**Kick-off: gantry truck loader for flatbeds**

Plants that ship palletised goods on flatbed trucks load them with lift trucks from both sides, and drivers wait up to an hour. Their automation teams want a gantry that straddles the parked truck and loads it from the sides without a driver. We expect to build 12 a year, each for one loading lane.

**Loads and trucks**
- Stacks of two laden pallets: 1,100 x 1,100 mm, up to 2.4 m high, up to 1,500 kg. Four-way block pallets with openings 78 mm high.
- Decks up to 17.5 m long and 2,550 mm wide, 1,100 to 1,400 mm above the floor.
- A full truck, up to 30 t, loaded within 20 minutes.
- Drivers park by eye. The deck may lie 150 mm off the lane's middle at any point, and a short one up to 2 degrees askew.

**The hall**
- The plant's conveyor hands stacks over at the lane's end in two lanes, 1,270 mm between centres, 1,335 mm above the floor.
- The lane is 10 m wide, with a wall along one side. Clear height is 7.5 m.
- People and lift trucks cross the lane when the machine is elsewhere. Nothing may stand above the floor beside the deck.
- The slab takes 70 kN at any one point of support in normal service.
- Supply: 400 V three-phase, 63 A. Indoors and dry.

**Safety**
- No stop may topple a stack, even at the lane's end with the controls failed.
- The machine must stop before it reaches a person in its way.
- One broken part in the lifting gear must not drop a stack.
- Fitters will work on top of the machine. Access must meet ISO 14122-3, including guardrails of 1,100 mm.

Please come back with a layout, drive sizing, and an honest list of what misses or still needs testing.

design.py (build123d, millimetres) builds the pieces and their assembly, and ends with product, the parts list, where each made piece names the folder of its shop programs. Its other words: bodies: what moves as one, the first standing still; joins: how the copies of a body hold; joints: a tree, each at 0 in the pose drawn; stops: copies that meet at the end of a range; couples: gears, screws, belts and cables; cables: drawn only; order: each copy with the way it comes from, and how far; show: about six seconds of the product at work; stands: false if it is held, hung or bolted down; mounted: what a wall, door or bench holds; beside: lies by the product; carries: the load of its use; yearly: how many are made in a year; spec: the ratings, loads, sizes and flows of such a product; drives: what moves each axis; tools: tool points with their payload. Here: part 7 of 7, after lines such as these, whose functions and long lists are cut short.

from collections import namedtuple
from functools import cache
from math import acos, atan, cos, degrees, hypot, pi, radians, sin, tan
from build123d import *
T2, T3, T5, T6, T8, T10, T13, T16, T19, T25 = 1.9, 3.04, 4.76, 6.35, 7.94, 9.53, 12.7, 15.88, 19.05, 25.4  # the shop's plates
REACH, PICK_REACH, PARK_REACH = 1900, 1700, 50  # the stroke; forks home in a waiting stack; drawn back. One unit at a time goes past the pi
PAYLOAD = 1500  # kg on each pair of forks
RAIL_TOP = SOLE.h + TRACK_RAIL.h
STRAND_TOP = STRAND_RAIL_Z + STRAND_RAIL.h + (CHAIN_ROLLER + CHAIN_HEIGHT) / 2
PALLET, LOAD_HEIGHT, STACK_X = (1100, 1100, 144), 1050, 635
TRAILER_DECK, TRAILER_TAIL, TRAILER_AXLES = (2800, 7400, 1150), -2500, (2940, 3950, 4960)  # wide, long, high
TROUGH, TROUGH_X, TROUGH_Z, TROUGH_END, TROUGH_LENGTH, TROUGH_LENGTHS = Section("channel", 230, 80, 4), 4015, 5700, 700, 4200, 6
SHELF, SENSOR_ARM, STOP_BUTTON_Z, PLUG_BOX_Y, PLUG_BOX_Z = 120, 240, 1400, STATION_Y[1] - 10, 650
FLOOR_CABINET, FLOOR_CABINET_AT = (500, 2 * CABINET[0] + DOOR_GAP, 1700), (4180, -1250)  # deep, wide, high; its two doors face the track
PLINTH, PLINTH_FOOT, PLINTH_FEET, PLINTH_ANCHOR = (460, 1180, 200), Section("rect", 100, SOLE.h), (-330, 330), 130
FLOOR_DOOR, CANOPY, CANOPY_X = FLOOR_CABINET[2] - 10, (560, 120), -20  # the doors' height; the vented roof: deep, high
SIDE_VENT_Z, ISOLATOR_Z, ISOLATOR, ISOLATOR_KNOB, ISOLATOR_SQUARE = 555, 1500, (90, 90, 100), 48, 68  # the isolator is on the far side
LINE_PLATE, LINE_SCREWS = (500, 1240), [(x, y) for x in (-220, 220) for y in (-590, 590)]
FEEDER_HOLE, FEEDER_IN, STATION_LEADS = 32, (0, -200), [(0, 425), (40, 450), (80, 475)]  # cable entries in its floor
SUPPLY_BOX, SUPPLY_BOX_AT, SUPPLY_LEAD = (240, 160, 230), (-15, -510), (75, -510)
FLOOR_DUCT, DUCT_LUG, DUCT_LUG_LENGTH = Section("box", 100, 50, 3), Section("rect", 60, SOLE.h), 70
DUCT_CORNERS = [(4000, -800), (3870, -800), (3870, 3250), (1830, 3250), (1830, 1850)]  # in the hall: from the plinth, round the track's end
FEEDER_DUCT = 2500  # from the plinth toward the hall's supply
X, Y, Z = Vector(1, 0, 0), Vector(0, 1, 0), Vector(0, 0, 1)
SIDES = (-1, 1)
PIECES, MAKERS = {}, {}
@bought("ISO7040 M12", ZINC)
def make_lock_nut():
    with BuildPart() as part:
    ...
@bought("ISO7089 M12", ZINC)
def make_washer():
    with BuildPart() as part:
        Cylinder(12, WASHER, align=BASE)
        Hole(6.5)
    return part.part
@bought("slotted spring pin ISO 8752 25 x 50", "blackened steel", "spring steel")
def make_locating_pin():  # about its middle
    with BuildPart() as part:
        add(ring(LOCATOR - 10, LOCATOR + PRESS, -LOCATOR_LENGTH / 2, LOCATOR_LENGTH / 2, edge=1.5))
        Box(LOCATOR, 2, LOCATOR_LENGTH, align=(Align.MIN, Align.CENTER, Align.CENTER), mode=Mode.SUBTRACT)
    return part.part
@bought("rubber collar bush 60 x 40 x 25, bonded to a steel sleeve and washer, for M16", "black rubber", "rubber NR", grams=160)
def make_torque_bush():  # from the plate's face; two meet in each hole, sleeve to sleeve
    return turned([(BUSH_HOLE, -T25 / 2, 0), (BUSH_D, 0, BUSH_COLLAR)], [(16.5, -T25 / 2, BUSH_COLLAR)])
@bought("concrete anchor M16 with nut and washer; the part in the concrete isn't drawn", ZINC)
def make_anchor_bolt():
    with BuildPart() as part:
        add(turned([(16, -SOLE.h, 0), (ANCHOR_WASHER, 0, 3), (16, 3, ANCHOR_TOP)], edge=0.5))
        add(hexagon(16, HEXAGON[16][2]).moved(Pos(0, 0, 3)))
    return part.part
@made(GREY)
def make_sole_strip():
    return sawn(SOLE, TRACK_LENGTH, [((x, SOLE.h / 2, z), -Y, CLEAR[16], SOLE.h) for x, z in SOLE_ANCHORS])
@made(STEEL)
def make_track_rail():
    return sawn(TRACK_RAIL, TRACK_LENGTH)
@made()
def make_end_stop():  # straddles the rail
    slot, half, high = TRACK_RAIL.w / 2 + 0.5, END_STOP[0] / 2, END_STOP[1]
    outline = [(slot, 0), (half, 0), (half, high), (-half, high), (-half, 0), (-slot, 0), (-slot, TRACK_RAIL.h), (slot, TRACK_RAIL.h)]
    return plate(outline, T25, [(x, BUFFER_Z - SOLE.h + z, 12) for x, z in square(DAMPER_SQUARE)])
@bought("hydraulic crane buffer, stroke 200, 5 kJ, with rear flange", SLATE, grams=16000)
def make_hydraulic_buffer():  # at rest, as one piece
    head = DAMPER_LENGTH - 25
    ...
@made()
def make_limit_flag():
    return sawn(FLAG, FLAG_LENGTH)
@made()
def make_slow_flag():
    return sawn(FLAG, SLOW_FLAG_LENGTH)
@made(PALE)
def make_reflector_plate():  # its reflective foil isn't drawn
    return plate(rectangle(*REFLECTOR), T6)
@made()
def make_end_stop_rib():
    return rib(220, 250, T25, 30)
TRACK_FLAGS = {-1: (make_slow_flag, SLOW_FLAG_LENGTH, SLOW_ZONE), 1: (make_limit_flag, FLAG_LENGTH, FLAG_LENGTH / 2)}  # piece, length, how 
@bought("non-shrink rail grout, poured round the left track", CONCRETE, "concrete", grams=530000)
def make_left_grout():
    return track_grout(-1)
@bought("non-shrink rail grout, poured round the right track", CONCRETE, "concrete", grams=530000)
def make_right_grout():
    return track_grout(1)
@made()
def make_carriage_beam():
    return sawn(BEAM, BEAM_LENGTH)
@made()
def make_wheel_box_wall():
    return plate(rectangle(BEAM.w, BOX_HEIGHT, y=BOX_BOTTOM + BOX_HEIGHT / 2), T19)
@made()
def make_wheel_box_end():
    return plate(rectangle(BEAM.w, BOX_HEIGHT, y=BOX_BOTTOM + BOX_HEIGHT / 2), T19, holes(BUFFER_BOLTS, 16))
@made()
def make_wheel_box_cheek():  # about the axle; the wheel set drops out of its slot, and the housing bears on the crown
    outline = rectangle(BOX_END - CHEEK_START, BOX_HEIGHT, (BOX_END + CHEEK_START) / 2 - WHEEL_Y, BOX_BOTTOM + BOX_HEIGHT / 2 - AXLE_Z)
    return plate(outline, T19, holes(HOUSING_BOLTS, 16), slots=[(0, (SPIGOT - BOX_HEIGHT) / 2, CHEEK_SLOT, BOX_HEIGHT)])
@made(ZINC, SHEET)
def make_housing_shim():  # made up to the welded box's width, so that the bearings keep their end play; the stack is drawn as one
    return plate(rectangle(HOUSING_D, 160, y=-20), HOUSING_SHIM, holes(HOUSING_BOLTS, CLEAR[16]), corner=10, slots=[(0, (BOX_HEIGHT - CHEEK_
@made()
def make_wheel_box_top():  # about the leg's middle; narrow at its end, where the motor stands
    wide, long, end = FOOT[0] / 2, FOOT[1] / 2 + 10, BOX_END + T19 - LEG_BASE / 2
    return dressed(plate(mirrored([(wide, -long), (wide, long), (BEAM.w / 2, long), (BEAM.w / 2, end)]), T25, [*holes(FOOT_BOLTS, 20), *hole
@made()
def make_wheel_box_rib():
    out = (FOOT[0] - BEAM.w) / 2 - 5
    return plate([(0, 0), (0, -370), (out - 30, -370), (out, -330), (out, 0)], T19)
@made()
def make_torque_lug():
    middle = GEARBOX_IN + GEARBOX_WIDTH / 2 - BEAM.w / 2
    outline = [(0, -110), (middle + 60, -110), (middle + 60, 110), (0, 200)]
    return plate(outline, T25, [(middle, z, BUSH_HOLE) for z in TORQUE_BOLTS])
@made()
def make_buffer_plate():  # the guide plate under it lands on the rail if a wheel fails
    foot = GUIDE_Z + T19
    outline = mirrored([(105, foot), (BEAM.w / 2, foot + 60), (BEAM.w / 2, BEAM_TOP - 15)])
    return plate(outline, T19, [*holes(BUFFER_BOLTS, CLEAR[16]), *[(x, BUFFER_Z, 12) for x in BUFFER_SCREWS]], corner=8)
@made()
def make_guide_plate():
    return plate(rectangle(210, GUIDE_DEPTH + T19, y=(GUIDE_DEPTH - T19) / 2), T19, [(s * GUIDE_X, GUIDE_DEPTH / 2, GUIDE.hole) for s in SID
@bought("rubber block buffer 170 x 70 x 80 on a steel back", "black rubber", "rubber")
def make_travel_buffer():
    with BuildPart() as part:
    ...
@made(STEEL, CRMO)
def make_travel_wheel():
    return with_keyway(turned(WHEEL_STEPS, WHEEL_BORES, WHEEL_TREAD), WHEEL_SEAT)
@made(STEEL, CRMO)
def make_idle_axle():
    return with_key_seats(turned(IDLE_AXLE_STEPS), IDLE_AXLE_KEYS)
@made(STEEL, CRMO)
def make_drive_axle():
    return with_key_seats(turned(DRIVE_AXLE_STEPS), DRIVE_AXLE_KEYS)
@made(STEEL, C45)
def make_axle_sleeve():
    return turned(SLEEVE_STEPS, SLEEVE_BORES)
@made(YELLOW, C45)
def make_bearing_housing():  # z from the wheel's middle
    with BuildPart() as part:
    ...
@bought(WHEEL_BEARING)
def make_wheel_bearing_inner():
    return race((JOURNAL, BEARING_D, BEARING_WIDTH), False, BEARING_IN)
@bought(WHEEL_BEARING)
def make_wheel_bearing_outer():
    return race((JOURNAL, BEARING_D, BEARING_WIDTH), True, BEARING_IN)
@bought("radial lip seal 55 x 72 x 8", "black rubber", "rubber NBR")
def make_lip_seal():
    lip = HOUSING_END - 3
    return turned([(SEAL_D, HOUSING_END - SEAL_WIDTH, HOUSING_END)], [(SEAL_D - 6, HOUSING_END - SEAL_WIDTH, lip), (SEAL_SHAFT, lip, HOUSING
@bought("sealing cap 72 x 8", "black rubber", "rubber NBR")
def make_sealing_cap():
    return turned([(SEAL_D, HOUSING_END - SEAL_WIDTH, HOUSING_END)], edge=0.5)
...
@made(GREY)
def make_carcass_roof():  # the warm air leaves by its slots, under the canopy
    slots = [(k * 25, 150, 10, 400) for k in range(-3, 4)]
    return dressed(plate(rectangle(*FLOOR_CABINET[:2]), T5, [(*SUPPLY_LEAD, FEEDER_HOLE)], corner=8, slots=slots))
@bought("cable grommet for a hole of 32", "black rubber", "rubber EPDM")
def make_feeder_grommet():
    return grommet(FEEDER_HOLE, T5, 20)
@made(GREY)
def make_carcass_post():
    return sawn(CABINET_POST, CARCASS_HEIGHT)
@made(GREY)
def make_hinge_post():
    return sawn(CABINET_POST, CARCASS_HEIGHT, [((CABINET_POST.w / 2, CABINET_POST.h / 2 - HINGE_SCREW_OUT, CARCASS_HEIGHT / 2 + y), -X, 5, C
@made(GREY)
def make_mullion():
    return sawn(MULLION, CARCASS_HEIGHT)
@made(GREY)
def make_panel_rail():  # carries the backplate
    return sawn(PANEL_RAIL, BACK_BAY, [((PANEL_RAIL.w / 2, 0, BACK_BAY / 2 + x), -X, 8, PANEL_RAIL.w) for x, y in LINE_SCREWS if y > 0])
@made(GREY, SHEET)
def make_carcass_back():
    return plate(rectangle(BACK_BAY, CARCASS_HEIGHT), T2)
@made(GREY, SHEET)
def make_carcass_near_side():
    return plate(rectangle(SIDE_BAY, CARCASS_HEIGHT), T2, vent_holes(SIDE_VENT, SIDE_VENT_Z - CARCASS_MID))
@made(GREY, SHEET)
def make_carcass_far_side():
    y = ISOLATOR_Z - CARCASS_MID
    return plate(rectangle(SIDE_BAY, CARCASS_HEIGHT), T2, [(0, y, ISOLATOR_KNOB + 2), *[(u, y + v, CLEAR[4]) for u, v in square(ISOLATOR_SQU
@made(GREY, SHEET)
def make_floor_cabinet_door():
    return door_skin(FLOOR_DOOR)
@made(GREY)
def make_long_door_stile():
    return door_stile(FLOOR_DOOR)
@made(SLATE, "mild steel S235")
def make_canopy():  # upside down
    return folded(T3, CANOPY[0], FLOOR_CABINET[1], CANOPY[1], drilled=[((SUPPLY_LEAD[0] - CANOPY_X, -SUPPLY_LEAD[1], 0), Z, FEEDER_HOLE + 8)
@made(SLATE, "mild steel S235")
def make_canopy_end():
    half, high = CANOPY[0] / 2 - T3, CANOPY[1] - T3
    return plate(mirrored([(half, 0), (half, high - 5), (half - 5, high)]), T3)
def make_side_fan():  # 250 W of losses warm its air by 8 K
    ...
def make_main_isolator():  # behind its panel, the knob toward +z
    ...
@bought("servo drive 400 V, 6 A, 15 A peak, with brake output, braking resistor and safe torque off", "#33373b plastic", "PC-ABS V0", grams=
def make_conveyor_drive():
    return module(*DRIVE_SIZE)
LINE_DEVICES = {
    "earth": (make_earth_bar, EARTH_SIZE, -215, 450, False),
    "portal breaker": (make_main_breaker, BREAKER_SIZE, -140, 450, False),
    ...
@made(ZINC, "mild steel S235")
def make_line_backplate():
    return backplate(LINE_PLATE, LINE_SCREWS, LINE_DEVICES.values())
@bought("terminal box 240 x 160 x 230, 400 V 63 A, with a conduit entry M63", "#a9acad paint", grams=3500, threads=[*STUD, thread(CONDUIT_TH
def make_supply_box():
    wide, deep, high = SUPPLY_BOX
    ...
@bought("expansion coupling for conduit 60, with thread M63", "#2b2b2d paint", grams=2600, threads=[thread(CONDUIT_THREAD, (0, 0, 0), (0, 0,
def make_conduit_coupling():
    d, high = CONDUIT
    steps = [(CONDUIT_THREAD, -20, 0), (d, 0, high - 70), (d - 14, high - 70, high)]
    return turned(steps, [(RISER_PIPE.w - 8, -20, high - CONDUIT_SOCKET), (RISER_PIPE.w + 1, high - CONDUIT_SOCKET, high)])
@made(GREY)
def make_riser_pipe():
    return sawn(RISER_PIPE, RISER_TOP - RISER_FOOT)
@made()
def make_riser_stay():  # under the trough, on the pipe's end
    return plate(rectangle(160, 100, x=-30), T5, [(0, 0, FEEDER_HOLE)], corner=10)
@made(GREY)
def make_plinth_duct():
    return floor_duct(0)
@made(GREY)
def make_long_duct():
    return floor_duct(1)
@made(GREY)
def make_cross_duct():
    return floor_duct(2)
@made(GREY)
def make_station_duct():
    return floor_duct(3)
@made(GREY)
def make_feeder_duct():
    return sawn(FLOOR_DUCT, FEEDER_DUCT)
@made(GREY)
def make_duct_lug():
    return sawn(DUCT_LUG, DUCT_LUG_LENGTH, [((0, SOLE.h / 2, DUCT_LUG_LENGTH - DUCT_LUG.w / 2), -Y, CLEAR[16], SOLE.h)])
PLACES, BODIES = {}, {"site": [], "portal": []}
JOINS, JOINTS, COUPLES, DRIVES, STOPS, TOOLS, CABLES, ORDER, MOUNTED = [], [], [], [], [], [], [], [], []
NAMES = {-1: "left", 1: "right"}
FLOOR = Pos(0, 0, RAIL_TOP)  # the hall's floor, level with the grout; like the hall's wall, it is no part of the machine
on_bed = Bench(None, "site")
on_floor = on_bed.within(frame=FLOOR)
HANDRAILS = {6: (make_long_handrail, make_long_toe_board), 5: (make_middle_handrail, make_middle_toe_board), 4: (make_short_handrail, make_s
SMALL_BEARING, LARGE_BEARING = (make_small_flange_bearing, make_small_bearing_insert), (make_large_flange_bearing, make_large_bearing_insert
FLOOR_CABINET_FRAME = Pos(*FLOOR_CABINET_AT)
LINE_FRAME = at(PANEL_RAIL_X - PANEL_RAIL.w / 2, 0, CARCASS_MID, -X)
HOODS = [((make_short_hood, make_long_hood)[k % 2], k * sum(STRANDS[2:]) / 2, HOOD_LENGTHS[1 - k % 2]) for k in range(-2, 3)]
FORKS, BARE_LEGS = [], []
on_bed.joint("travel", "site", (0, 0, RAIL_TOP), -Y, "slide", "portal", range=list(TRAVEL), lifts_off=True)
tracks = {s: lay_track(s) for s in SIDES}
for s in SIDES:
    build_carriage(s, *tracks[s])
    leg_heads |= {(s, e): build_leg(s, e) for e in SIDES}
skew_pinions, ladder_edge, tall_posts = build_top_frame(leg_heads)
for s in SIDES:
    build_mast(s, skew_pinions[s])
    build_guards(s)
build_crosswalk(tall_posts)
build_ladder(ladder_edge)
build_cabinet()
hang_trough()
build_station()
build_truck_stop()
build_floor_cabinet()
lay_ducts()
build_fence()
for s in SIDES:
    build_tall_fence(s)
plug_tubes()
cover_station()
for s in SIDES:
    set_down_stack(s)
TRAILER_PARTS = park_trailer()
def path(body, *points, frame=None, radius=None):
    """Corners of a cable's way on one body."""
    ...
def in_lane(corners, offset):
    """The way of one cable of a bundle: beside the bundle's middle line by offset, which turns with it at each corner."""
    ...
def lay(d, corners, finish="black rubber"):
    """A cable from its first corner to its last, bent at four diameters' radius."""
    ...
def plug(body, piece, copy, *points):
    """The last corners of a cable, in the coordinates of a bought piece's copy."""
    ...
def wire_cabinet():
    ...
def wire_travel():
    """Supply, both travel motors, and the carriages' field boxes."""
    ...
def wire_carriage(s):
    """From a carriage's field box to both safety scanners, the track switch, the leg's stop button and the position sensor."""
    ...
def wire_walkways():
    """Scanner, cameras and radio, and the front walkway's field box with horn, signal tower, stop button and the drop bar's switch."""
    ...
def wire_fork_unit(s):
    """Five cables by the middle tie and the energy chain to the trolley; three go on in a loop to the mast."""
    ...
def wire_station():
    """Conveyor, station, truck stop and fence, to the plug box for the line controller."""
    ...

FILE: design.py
def wire_floor_cabinet():
    """From the hall's supply through the isolator to the conductor rail, the conveyor's drive and the line controller; on to the station by the floor duct."""
    inside = lambda *points: path("site", *points, frame=FLOOR * FLOOR_CABINET_FRAME)
    panel = lambda *points: path("site", *points, frame=FLOOR * FLOOR_CABINET_FRAME * LINE_FRAME)

    def lead(name, u, v, z):
        piece, size, x, y, lying = LINE_DEVICES[name]
        return panel((x + u, y + v, T5 + size[2]), (x + u, y + v, z))

    def link(d, a, b, z):
        (ax, ay), (bx, by) = ((LINE_DEVICES[name][2] + u, LINE_DEVICES[name][3] + v) for name, u, v in (a, b))
        corner = panel((ax, by, z)) if min(abs(ax - bx), abs(ay - by)) > 60 else []
        lay(d, lead(*a, z) + corner + lead(*b, z)[::-1])

    isolator = lambda up, x=0: plug("site", make_main_isolator, 0, *[(x, up * (ISOLATOR[1] / 2 + out), -60) for out in (0, 170)])
    level, mouth = FLOOR_DUCT.h / 2, -PLINTH[1] / 2 - FEEDER_DUCT - 30
    lay(18, plug("site", make_plug_box, 2, (0, 40, 110), (0, SHELF + 80, 110)) + inside((0, mouth, level), (*FEEDER_IN, level), (*FEEDER_IN, 330), (0, 530, 330)) + isolator(-1)[::-1])
    lay(18, isolator(1, 15) + panel((-160, 665, 235)) + lead("portal breaker", -20, 20, 235)[::-1])
    lay(18, lead("portal breaker", 15, -20, 320) + inside((-100, SUPPLY_LEAD[1], 1480), (*SUPPLY_LEAD, 1650), (*SUPPLY_LEAD, CARCASS_TOP + CANOPY[1] + T13)))
    (x, y), across, floor = SUPPLY_BOX_AT, TROUGH_X - FLOOR_CABINET_AT[0], TROUGH_Z - RAIL_TOP + TROUGH.wall + 10
    riser = inside((x, y, CONDUIT_Z - 25), (x, y, RISER_TOP + TROUGH.h + 90), (across, y, RISER_TOP + TROUGH.h + 90), (across, y, floor), (across, TROUGH_END - FLOOR_CABINET_AT[1] - 300, floor))
    lay(18, riser + plug("site", make_plug_box, 0, (0, 150, 70), (0, 40, 70)))
    lay(6, isolator(1, -25) + panel((-215, 665, 195)) + lead("earth", 0, 20, 195)[::-1], "#9bb832 plastic")
    lay(6, lead("earth", 0, -15, 110) + panel((-270, 435, 110), (-270, 590, 110), (*LINE_SCREWS[1], 60), (*LINE_SCREWS[1], T5 + 8)), "#9bb832 plastic")
    link(10, ("portal breaker", 0, 20), ("control breaker", -5, 20), 150)
    link(8, ("control breaker", 10, 20), ("conveyor breaker", 0, 20), 150)
    link(8, ("conveyor breaker", 0, -20), ("first contactor", 0, -20), 170)
    link(8, ("first contactor", 0, 20), ("second contactor", 0, 20), 170)
    link(8, ("second contactor", 0, -20), ("drive", 15, 90), 270)
    link(8, ("control breaker", 0, -20), ("supply", -10, 20), 200)
    link(8, ("supply", 15, -20), ("fuses", -20, -20), 180)
    link(6, ("fuses", -15, 20), ("controller", -35, -20), 150)
    link(6, ("fuses", 20, 0), ("switch", -15, 0), 150)
    link(6, ("fuses", 20, 20), ("drive", -20, -60), 260)
    link(6, ("switch", -15, 20), ("controller", 60, -20), 150)
    link(6, ("controller", 80, 0), ("drive", -20, 0), 260)
    link(4, ("controller", 40, 20), ("first contactor", -15, -28), 150)
    link(4, ("controller", 70, 20), ("second contactor", -15, -28), 150)
    lay(5, lead("fuses", 5, -25, 165) + plug("site", make_side_fan, 0, (0, 0, -150), (0, 0, 0)))
    duct = path("site", *[(x, y, level) for x, y in DUCT_CORNERS])
    sources = (7, ("switch", 10, -20, 200)), (12, ("drive", 15, -90, 290)), (10, ("controller", -70, -20, 140))
    for (x, y), (d, source), lane in zip(STATION_LEADS, sources, (-25, 0, 25)):
        *way, (body, end, radius) = in_lane(duct, lane * Y)
        rise = path("site", (end.X, PLUG_BOX_Y + 150, level), (end.X, PLUG_BOX_Y + 150, PLUG_BOX_Z - 250))
        start = lead(*source)
        lay(d, start + path("site", (start[1][1].X, start[1][1].Y, 450 + lane)) + inside((x, y, 450 + lane), (x, y, level)) + way + rise + plug("site", make_plug_box, 1, (150, -lane, 30), (55, -lane, 30)))


wire_cabinet()
wire_travel()
for s in SIDES:
    wire_carriage(s)
    wire_fork_unit(s)
wire_walkways()
wire_station()
wire_floor_cabinet()

def placed(name):
    """Every copy of a piece, in its place."""
    piece = MAKERS[name]()
    return [place * piece for place in PLACES[name]]


if __name__ == "__main__":
    assembly = Compound(children=[
        *placed("Lock nut"),  # Lock nut
        *placed("Washer"),  # Washer
        *placed("Locating pin"),  # Locating pin
        *placed("Torque bush"),  # Torque bush
        *placed("Anchor bolt"),  # Anchor bolt
        *placed("Sole strip"),  # Sole strip
        *placed("Track rail"),  # Track rail
        *placed("End stop"),  # End stop
        *placed("Hydraulic buffer"),  # Hydraulic buffer
        *placed("Limit flag"),  # Limit flag
        *placed("Slow flag"),  # Slow flag
        *placed("Reflector plate"),  # Reflector plate
        *placed("End stop rib"),  # End stop rib
        *placed("Left grout"),  # Left grout
        *placed("Right grout"),  # Right grout
        *placed("Carriage beam"),  # Carriage beam
        *placed("Wheel box wall"),  # Wheel box wall
        *placed("Wheel box end"),  # Wheel box end
        *placed("Wheel box cheek"),  # Wheel box cheek
        *placed("Housing shim"),  # Housing shim
        *placed("Wheel box top"),  # Wheel box top
        *placed("Wheel box rib"),  # Wheel box rib
        *placed("Torque lug"),  # Torque lug
        *placed("Buffer plate"),  # Buffer plate
        *placed("Guide plate"),  # Guide plate
        *placed("Travel buffer"),  # Travel buffer
        *placed("Travel wheel"),  # Travel wheel
        *placed("Idle axle"),  # Idle axle
        *placed("Drive axle"),  # Drive axle
        *placed("Axle sleeve"),  # Axle sleeve
        *placed("Bearing housing"),  # Bearing housing
        *placed("Wheel bearing inner"),  # Wheel bearing inner
        *placed("Wheel bearing outer"),  # Wheel bearing outer
        *placed("Lip seal"),  # Lip seal
        *placed("Sealing cap"),  # Sealing cap
        *placed("Follower stud"),  # Follower stud
        *placed("Follower roller"),  # Follower roller
        *placed("Follower nut"),  # Follower nut
        *placed("Guide stud"),  # Guide stud
        *placed("Guide roller"),  # Guide roller
        *placed("Travel gearmotor"),  # Travel gearmotor
        *placed("Travel output"),  # Travel output
        *placed("Leg foot"),  # Leg foot
        *placed("Leg column"),  # Leg column
        *placed("Knee plate"),  # Knee plate
        *placed("Leg face"),  # Leg face
        *placed("Leg side"),  # Leg side
        *placed("Head flange"),  # Head flange
        *placed("Foot rib"),  # Foot rib
        *placed("Head rib"),  # Head rib
        *placed("Girder tube"),  # Girder tube
        *placed("Girder end tube"),  # Girder end tube
        *placed("Batten"),  # Batten
        *placed("Tie seat"),  # Tie seat
        *placed("Girder cap"),  # Girder cap
        *placed("Girder diaphragm"),  # Girder diaphragm
        *placed("Bolster"),  # Bolster
        *placed("Pedestal"),  # Pedestal
        *placed("Bolster cap"),  # Bolster cap
        *placed("Tie pad"),  # Tie pad
        *placed("Tie flange"),  # Tie flange
        *placed("Tie beam"),  # Tie beam
        *placed("Buffer post"),  # Buffer post
        *placed("Reach buffer"),  # Reach buffer
        *placed("Reach rail"),  # Reach rail
        *placed("Rack ledge"),  # Rack ledge
        *placed("Rack"),  # Rack
        *placed("Chain tray"),  # Chain tray
        *placed("Tie tray"),  # Tie tray
        *placed("Cable strap"),  # Cable strap
        *placed("Walkway bracket"),  # Walkway bracket
        *placed("Edge bar"),  # Edge bar
        *placed("Deck plate"),  # Deck plate
        *placed("Deck grommet"),  # Deck grommet
        *placed("Post"),  # Post
        *placed("Long handrail"),  # Long handrail
        *placed("Middle handrail"),  # Middle handrail
        *placed("Short handrail"),  # Short handrail
        *placed("Long toe board"),  # Long toe board
        *placed("Middle toe board"),  # Middle toe board
        *placed("Short toe board"),  # Short toe board
        *placed("End rail"),  # End rail
        *placed("Tall post"),  # Tall post
        *placed("Corner post"),  # Corner post
        *placed("Outer bow"),  # Outer bow
        *placed("Inner bow"),  # Inner bow
        *placed("Crosswalk rail"),  # Crosswalk rail
        *placed("Crosswalk knee rail"),  # Crosswalk knee rail
        *placed("Crosswalk post"),  # Crosswalk post
        *placed("Crosswalk toe board"),  # Crosswalk toe board
        *placed("Gate post"),  # Gate post
        *placed("Drop bar"),  # Drop bar
        *placed("Rail plug"),  # Rail plug
        *placed("Crosswalk deck"),  # Crosswalk deck
        *placed("Stile"),  # Stile
        *placed("Rung"),  # Rung
        *placed("Ladder bracket"),  # Ladder bracket
        *placed("Cage hoop"),  # Cage hoop
        *placed("Cage strap"),  # Cage strap
        *placed("Inner guard strip"),  # Inner guard strip
        *placed("Outer guard strip"),  # Outer guard strip
        *placed("Guard loop"),  # Guard loop
        *placed("Guard rail"),  # Guard rail
        *placed("Guard foot rail"),  # Guard foot rail
        *placed("Guard post"),  # Guard post
        *placed("Outer guard arm"),  # Outer guard arm
        *placed("Outer guard post"),  # Outer guard post
        *placed("Outer guard rail"),  # Outer guard rail
        *placed("End mesh"),  # End mesh
        *placed("Side mesh"),  # Side mesh
        *placed("Trolley side"),  # Trolley side
        *placed("Reach flag"),  # Reach flag
        *placed("Chain bracket"),  # Chain bracket
        *placed("Energy chain"),  # Energy chain
        *placed("Energy chain end"),  # Energy chain end
        *placed("Trolley cross tube"),  # Trolley cross tube
        *placed("Reach striker"),  # Reach striker
        *placed("Roller pad"),  # Roller pad
        *placed("Hanger web"),  # Hanger web
        *placed("Hanger grommet"),  # Hanger grommet
        *placed("Hanger slope"),  # Hanger slope
        *placed("Hanger top"),  # Hanger top
        *placed("Hanger floor"),  # Hanger floor
        *placed("Trolley pin"),  # Trolley pin
        *placed("Trolley wheel"),  # Trolley wheel
        *placed("Trolley bearing inner"),  # Trolley bearing inner
        *placed("Trolley bearing outer"),  # Trolley bearing outer
        *placed("Small circlip"),  # Small circlip
        *placed("Bore circlip"),  # Bore circlip
        *placed("Cross shaft"),  # Cross shaft
        *placed("Shaft coupling"),  # Shaft coupling
        *placed("Reach pinion"),  # Reach pinion
        *placed("Pinion hood"),  # Pinion hood
        *placed("Pinion hood top"),  # Pinion hood top
        *placed("Small flange bearing"),  # Small flange bearing
        *placed("Small bearing insert"),  # Small bearing insert
        *placed("Large flange bearing"),  # Large flange bearing
        *placed("Large bearing insert"),  # Large bearing insert
        *placed("Reach gearmotor"),  # Reach gearmotor
        *placed("Reach output"),  # Reach output
        *placed("Slewing ring inner"),  # Slewing ring inner
        *placed("Slewing ring outer"),  # Slewing ring outer
        *placed("Skew gearmotor"),  # Skew gearmotor
        *placed("Skew output"),  # Skew output
        *placed("Skew pinion"),  # Skew pinion
        *placed("Skew stop pin"),  # Skew stop pin
        *placed("Mast channel"),  # Mast channel
        *placed("Mast cheek"),  # Mast cheek
        *placed("Mast head"),  # Mast head
        *placed("Mast head bar"),  # Mast head bar
        *placed("Mast ear"),  # Mast ear
        *placed("Mast foot ear"),  # Mast foot ear
        *placed("Mast tie"),  # Mast tie
        *placed("Mast brace"),  # Mast brace
        *placed("Mast cable strap"),  # Mast cable strap
        *placed("Upper stop"),  # Upper stop
        *placed("Lower stop"),  # Lower stop
        *placed("Lift gearmotor"),  # Lift gearmotor
        *placed("Lift servo"),  # Lift servo
        *placed("Lift output"),  # Lift output
        *placed("Lift shaft"),  # Lift shaft
        *placed("Lift sprocket"),  # Lift sprocket
        *placed("Idler sprocket"),  # Idler sprocket
        *placed("Idler bearing"),  # Idler bearing
        *placed("Lift chain"),  # Lift chain
        *placed("Chain attachment"),  # Chain attachment
        *placed("Return axle"),  # Return axle
        *placed("Return arm"),  # Return arm
        *placed("Return plate"),  # Return plate
        *placed("Return pad"),  # Return pad
        *placed("Tension lug"),  # Tension lug
        *placed("Upright"),  # Upright
        *placed("Roller pin"),  # Roller pin
        *placed("Side pad"),  # Side pad
        *placed("Pad disc"),  # Pad disc
        *placed("Mast roller inner"),  # Mast roller inner
        *placed("Mast roller"),  # Mast roller
        *placed("Large circlip"),  # Large circlip
        *placed("Fork bar"),  # Fork bar
        *placed("Anchor beam"),  # Anchor beam
        *placed("Top beam"),  # Top beam
        *placed("Frame beam"),  # Frame beam
        *placed("Anchor lug"),  # Anchor lug
        *placed("Chain carrier"),  # Chain carrier
        *placed("Backrest"),  # Backrest
        *placed("Fork"),  # Fork
        *placed("Station foot"),  # Station foot
        *placed("Station leg"),  # Station leg
        *placed("Station plug"),  # Station plug
        *placed("Station cross rail"),  # Station cross rail
        *placed("Station side rail"),  # Station side rail
        *placed("Station bearer"),  # Station bearer
        *placed("Station cheek"),  # Station cheek
        *placed("Jack lug"),  # Jack lug
        *placed("Pallet stop"),  # Pallet stop
        *placed("Long hood"),  # Long hood
        *placed("Short hood"),  # Short hood
        *placed("Hood post"),  # Hood post
        *placed("Station bed"),  # Station bed
        *placed("Station side cover"),  # Station side cover
        *placed("Station panel"),  # Station panel
        *placed("Station corner panel"),  # Station corner panel
        *placed("Station side panel"),  # Station side panel
        *placed("Strand rail"),  # Strand rail
        *placed("Station shaft"),  # Station shaft
        *placed("Conveyor gearmotor"),  # Conveyor gearmotor
        *placed("Conveyor output"),  # Conveyor output
        *placed("Station sprocket"),  # Station sprocket
        *placed("Station chain"),  # Station chain
        *placed("Pallet"),  # Pallet
        *placed("Load"),  # Load
        *placed("Trailer deck"),  # Trailer deck
        *placed("Trailer chassis"),  # Trailer chassis
        *placed("Trailer wheel"),  # Trailer wheel
        *placed("Stop base"),  # Stop base
        *placed("Stop post"),  # Stop post
        *placed("Stop post cap"),  # Stop post cap
        *placed("Stop strut"),  # Stop strut
        *placed("Stop rail"),  # Stop rail
        *placed("Stop panel"),  # Stop panel
        *placed("Stop skirt"),  # Stop skirt
        *placed("Wing top"),  # Wing top
        *placed("Wing web"),  # Wing web
        *placed("Stop pad"),  # Stop pad
        *placed("Fence foot"),  # Fence foot
        *placed("Fence post"),  # Fence post
        *placed("Fence plug"),  # Fence plug
        *placed("Fence rail"),  # Fence rail
        *placed("Fence mesh"),  # Fence mesh
        *placed("Tall fence post"),  # Tall fence post
        *placed("Tall fence rail"),  # Tall fence rail
        *placed("Narrow fence rail"),  # Narrow fence rail
        *placed("Tall fence mesh"),  # Tall fence mesh
        *placed("Narrow fence mesh"),  # Narrow fence mesh
        *placed("Trough"),  # Trough
        *placed("Trough arm"),  # Trough arm
        *placed("Trough strut"),  # Trough strut
        *placed("Wall bar"),  # Wall bar
        *placed("Conductor rail"),  # Conductor rail
        *placed("Tow arm"),  # Tow arm
        *placed("Tow post"),  # Tow post
        *placed("Shelf"),  # Shelf
        *placed("Switch pad"),  # Switch pad
        *placed("Sensor arm"),  # Sensor arm
        *placed("Collector"),  # Collector
        *placed("Beacon"),  # Beacon
        *placed("Signal tower"),  # Signal tower
        *placed("Horn"),  # Horn
        *placed("Camera"),  # Camera
        *placed("Position sensor"),  # Position sensor
        *placed("Safety scanner"),  # Safety scanner
        *placed("Field box"),  # Field box
        *placed("Radio"),  # Radio
        *placed("Stop button"),  # Stop button
        *placed("Plug box"),  # Plug box
        *placed("Sensor nut"),  # Sensor nut
        *placed("Proximity sensor"),  # Proximity sensor
        *placed("Track sensor"),  # Track sensor
        *placed("Track sensor plate"),  # Track sensor plate
        *placed("Photocell"),  # Photocell
        *placed("Ultrasonic sensor"),  # Ultrasonic sensor
        *placed("Scanner bracket"),  # Scanner bracket
        *placed("Scanner"),  # Scanner
        *placed("Cabinet"),  # Cabinet
        *placed("Cabinet door"),  # Cabinet door
        *placed("Short door stile"),  # Short door stile
        *placed("Door rail"),  # Door rail
        *placed("Frame leaf"),  # Frame leaf
        *placed("Door leaf"),  # Door leaf
        *placed("Door lock"),  # Door lock
        *placed("Lock tongue"),  # Lock tongue
        *placed("Filter fan"),  # Filter fan
        *placed("Outlet filter"),  # Outlet filter
        *placed("Frequency drive"),  # Frequency drive
        *placed("Servo drive"),  # Servo drive
        *placed("Safety controller"),  # Safety controller
        *placed("Power supply"),  # Power supply
        *placed("Main breaker"),  # Main breaker
        *placed("Control breaker"),  # Control breaker
        *placed("Branch breakers"),  # Branch breakers
        *placed("Fuse block"),  # Fuse block
        *placed("Ethernet switch"),  # Ethernet switch
        *placed("Contactor"),  # Contactor
        *placed("Braking resistor"),  # Braking resistor
        *placed("Earth bar"),  # Earth bar
        *placed("Wire duct"),  # Wire duct
        *placed("Backplate"),  # Backplate
        *placed("Sensor board"),  # Sensor board
        *placed("Junction box"),  # Junction box
        *placed("Junction lid"),  # Junction lid
        *placed("Plinth front"),  # Plinth front
        *placed("Plinth side"),  # Plinth side
        *placed("Plinth foot"),  # Plinth foot
        *placed("Plinth top"),  # Plinth top
        *placed("Carcass floor"),  # Carcass floor
        *placed("Carcass roof"),  # Carcass roof
        *placed("Feeder grommet"),  # Feeder grommet
        *placed("Carcass post"),  # Carcass post
        *placed("Hinge post"),  # Hinge post
        *placed("Mullion"),  # Mullion
        *placed("Panel rail"),  # Panel rail
        *placed("Carcass back"),  # Carcass back
        *placed("Carcass near side"),  # Carcass near side
        *placed("Carcass far side"),  # Carcass far side
        *placed("Floor cabinet door"),  # Floor cabinet door
        *placed("Long door stile"),  # Long door stile
        *placed("Canopy"),  # Canopy
        *placed("Canopy end"),  # Canopy end
        *placed("Side fan"),  # Side fan
        *placed("Main isolator"),  # Main isolator
        *placed("Conveyor drive"),  # Conveyor drive
        *placed("Line backplate"),  # Line backplate
        *placed("Supply box"),  # Supply box
        *placed("Conduit coupling"),  # Conduit coupling
        *placed("Riser pipe"),  # Riser pipe
        *placed("Riser stay"),  # Riser stay
        *placed("Plinth duct"),  # Plinth duct
        *placed("Long duct"),  # Long duct
        *placed("Cross duct"),  # Cross duct
        *placed("Station duct"),  # Station duct
        *placed("Feeder duct"),  # Feeder duct
        *placed("Duct lug"),  # Duct lug
        *placed("Bolt M12x35"),  # Bolt M12x35
        *placed("Key 20x12x80"),  # Key 20x12x80
        *placed("Bolt M16x35"),  # Bolt M16x35
        *placed("Screw M12x30"),  # Screw M12x30
        *placed("Key 14x9x110"),  # Key 14x9x110
        *placed("Set screw M8x12"),  # Set screw M8x12
        *placed("Bolt M16x75"),  # Bolt M16x75
        *placed("Bolt M20x50"),  # Bolt M20x50
        *placed("Screw M8x55"),  # Screw M8x55
        *placed("Screw M8x16"),  # Screw M8x16
        *placed("Bolt M12x110"),  # Bolt M12x110
        *placed("Nut M12"),  # Nut M12
        *placed("Bolt M12x45"),  # Bolt M12x45
        *placed("Bolt M12x60"),  # Bolt M12x60
        *placed("Key 12x8x50"),  # Key 12x8x50
        *placed("Set screw M8x8"),  # Set screw M8x8
        *placed("Set screw M8x10"),  # Set screw M8x10
        *placed("Key 12x8x63"),  # Key 12x8x63
        *placed("Screw M10x30"),  # Screw M10x30
        *placed("Screw M4x10"),  # Screw M4x10
        *placed("Screw M4x40"),  # Screw M4x40
        *placed("Bolt M20x75"),  # Bolt M20x75
        *placed("Nut M20"),  # Nut M20
        *placed("Bolt M16x55"),  # Bolt M16x55
        *placed("Bolt M12x16"),  # Bolt M12x16
        *placed("Screw M3x6"),  # Screw M3x6
        *placed("Screw M4x12"),  # Screw M4x12
        *placed("Key 20x12x160"),  # Key 20x12x160
        *placed("Key 20x12x125"),  # Key 20x12x125
        *placed("Set screw M8x16"),  # Set screw M8x16
        *placed("Bolt M12x80"),  # Bolt M12x80
        *placed("Bolt M16x40"),  # Bolt M16x40
        *placed("Bolt M12x55"),  # Bolt M12x55
        *placed("Bolt M16x45"),  # Bolt M16x45
        *placed("Screw M8x20"),  # Screw M8x20
        *placed("Bolt M10x20"),  # Bolt M10x20
        *placed("Bolt M10x16"),  # Bolt M10x16
        *placed("Screw M4x8"),  # Screw M4x8
        *placed("Screw M6x16"),  # Screw M6x16
        *placed("Nut M6"),  # Nut M6
        *placed("Screw M5x10"),  # Screw M5x10
        *placed("Key 12x8x100"),  # Key 12x8x100
        *placed("Bolt M12x50"),  # Bolt M12x50
        *placed("Bolt M10x40"),  # Bolt M10x40
    ])

FAR_ROW = TRAILER_DECK[1] - TRAILER_TAIL - PALLET[1] / 2 - 150
both = lambda joint, value: {f"{side} {joint}": value for side in NAMES.values()}

product = {
    "name": "Gantry side-loading truck loader",
    "yearly": 12,
    "pieces": {name: PIECES[name] for name in PLACES},
    "bodies": BODIES,
    "joins": JOINS,
    "joints": JOINTS,
    "couples": COUPLES,
    "stops": STOPS,
    "drives": DRIVES,
    "tools": TOOLS,
    # Supply rails
    #   400 V, 3 phases and earth, 63 A: the hall's plug box > lockable isolator in the floor cabinet > 50 A breaker > supply box > riser > plug box on the trough > conductor rail > collector > main breaker (4G10).
    #   In the floor cabinet, behind the isolator: 6 A breaker > two safety contactors > the conveyor's servo drive; 6 A breaker > 24 V supply > fuse block > line controller, Ethernet switch, brake output and fan.
    #   Earth: fourth pole > earth bar > door, portal and drives; trolleys, masts and station through the earth cores of their motor cables.
    #   400 V to the drives: main breaker > two safety contactors in series > branch breakers, on three cores of 10 mm2 (57 A).
    #     From there a cable to each drive: lift 25 A on 4G4, travel 20 A on 4G2.5, servos 10 A on 4G1.5. The drives share a DC link (2 x 6 mm2) and the braking resistor.
    #   24 V, 20 A: main breaker > 6 A breaker > power supply > fuse block. Its channels: safety PLC with the contactor coils 4 A, Ethernet switch 4 A, brake outputs 10 A,
    #     filter fan 2 A, three field boxes 4 A each, two sensor boards 2 A each (and 1 A a line on the board). Boxes and boards take theirs at the switch's and the PLC's terminals.
    # Motors; each brake is spring-applied and released by its drive's 24 V brake output, through a screened pair of its own in the motor's cable
    #   Travel, 2 x 11 A (22 A peak): a frequency drive each; motor cable 4G2.5 + 2 x 1.5, and an encoder cable.
    #   Lift, 2 x 15 A (27 A peak): a frequency drive each; motor cable 4G4 + 2 x 1.5, and an encoder cable.
    #   Reach 4.5 A (11 A peak) and skew 2 A (5 A peak): a two-axis servo drive a side; one hybrid cable each, with a brake pair and the encoder's pair.
    #   Conveyor, 4.5 A (11 A peak): its servo drive in the floor cabinet; a hybrid cable through the floor duct and the station's plug box.
    # Data: scanner, both cameras and the portal's radio > a screened Cat 5e cable each, with PoE > Ethernet switch > safety PLC.
    #   The three field boxes > a hybrid cable each (two data pairs and 24 V) > Ethernet switch. The radio links the PLC with the line controller, for orders and for stops.
    # Inputs and signals; each device on a field box has a socket and a cable of its own
    #   Each carriage's box: two safety scanners, the leg's stop button, and the slow-down switch (left) or the limit switch and the position sensor (right).
    #   The walkway's box: stop button, the drop bar's switch, horn and signal tower.
    #   Each mast's sensor board: 2 reach and 4 lift switches, 2 chain switches.
    #   The truck stop's box: four ultrasonic sensors, radio and stop button, and the fence's.
    #     From there a 14-core cable and an Ethernet cable run through the floor duct to the line controller and its switch.
    # Stops: any of the six buttons (two channels each), a safety scanner, the lifted drop bar or a lost radio link drops both contactors, the drives' safe torque off
    #   and the conveyor's contactors in the floor cabinet; all brakes close. The conveyor runs only while both pairs of forks are clear of it. A chain switch stops the lift, and its drive stops the lowering when the forks land and its torque falls.
    "cables": CABLES,
    "order": ORDER,
    "stands": False,
    "mounted": MOUNTED,  # the track in the floor; station, truck stop, fences, cabinet and ducts on it; the trough on the wall
    "beside": TRAILER_PARTS,  # the trailer stands between the tracks on its own wheels
    "show": [
        {"move": {**both("reach", PICK_REACH), **both("stack", PICK_REACH)}, "seconds": 1.2},  # forks into the pallets
        {"move": both("lift", 600), "seconds": 0.8},  # over the pallet stops and the truck stop
        {"move": {"travel": FAR_ROW, "conveyor": 540}, "seconds": 2.2},  # to the farthest empty row, while the station feeds
        {"move": both("skew", 1), "seconds": 0.4},  # square to the deck
        {"move": both("lift", TRAILER_DECK[2] - STRAND_TOP), "seconds": 0.8},  # down onto it
        {"move": {**both("reach", PARK_REACH), **both("stack", PARK_REACH), **both("skew", 0)}, "seconds": 1.2},  # forks out
    ],
    "carries": [{"on": forks, "newtons": 9.81 * PAYLOAD} for forks in (FORKS[:2], FORKS[2:])],
    # The machine works indoors, in a hall.
    "spec": {"grams": 21700000, "volts": 400, "watts": 32000},
}
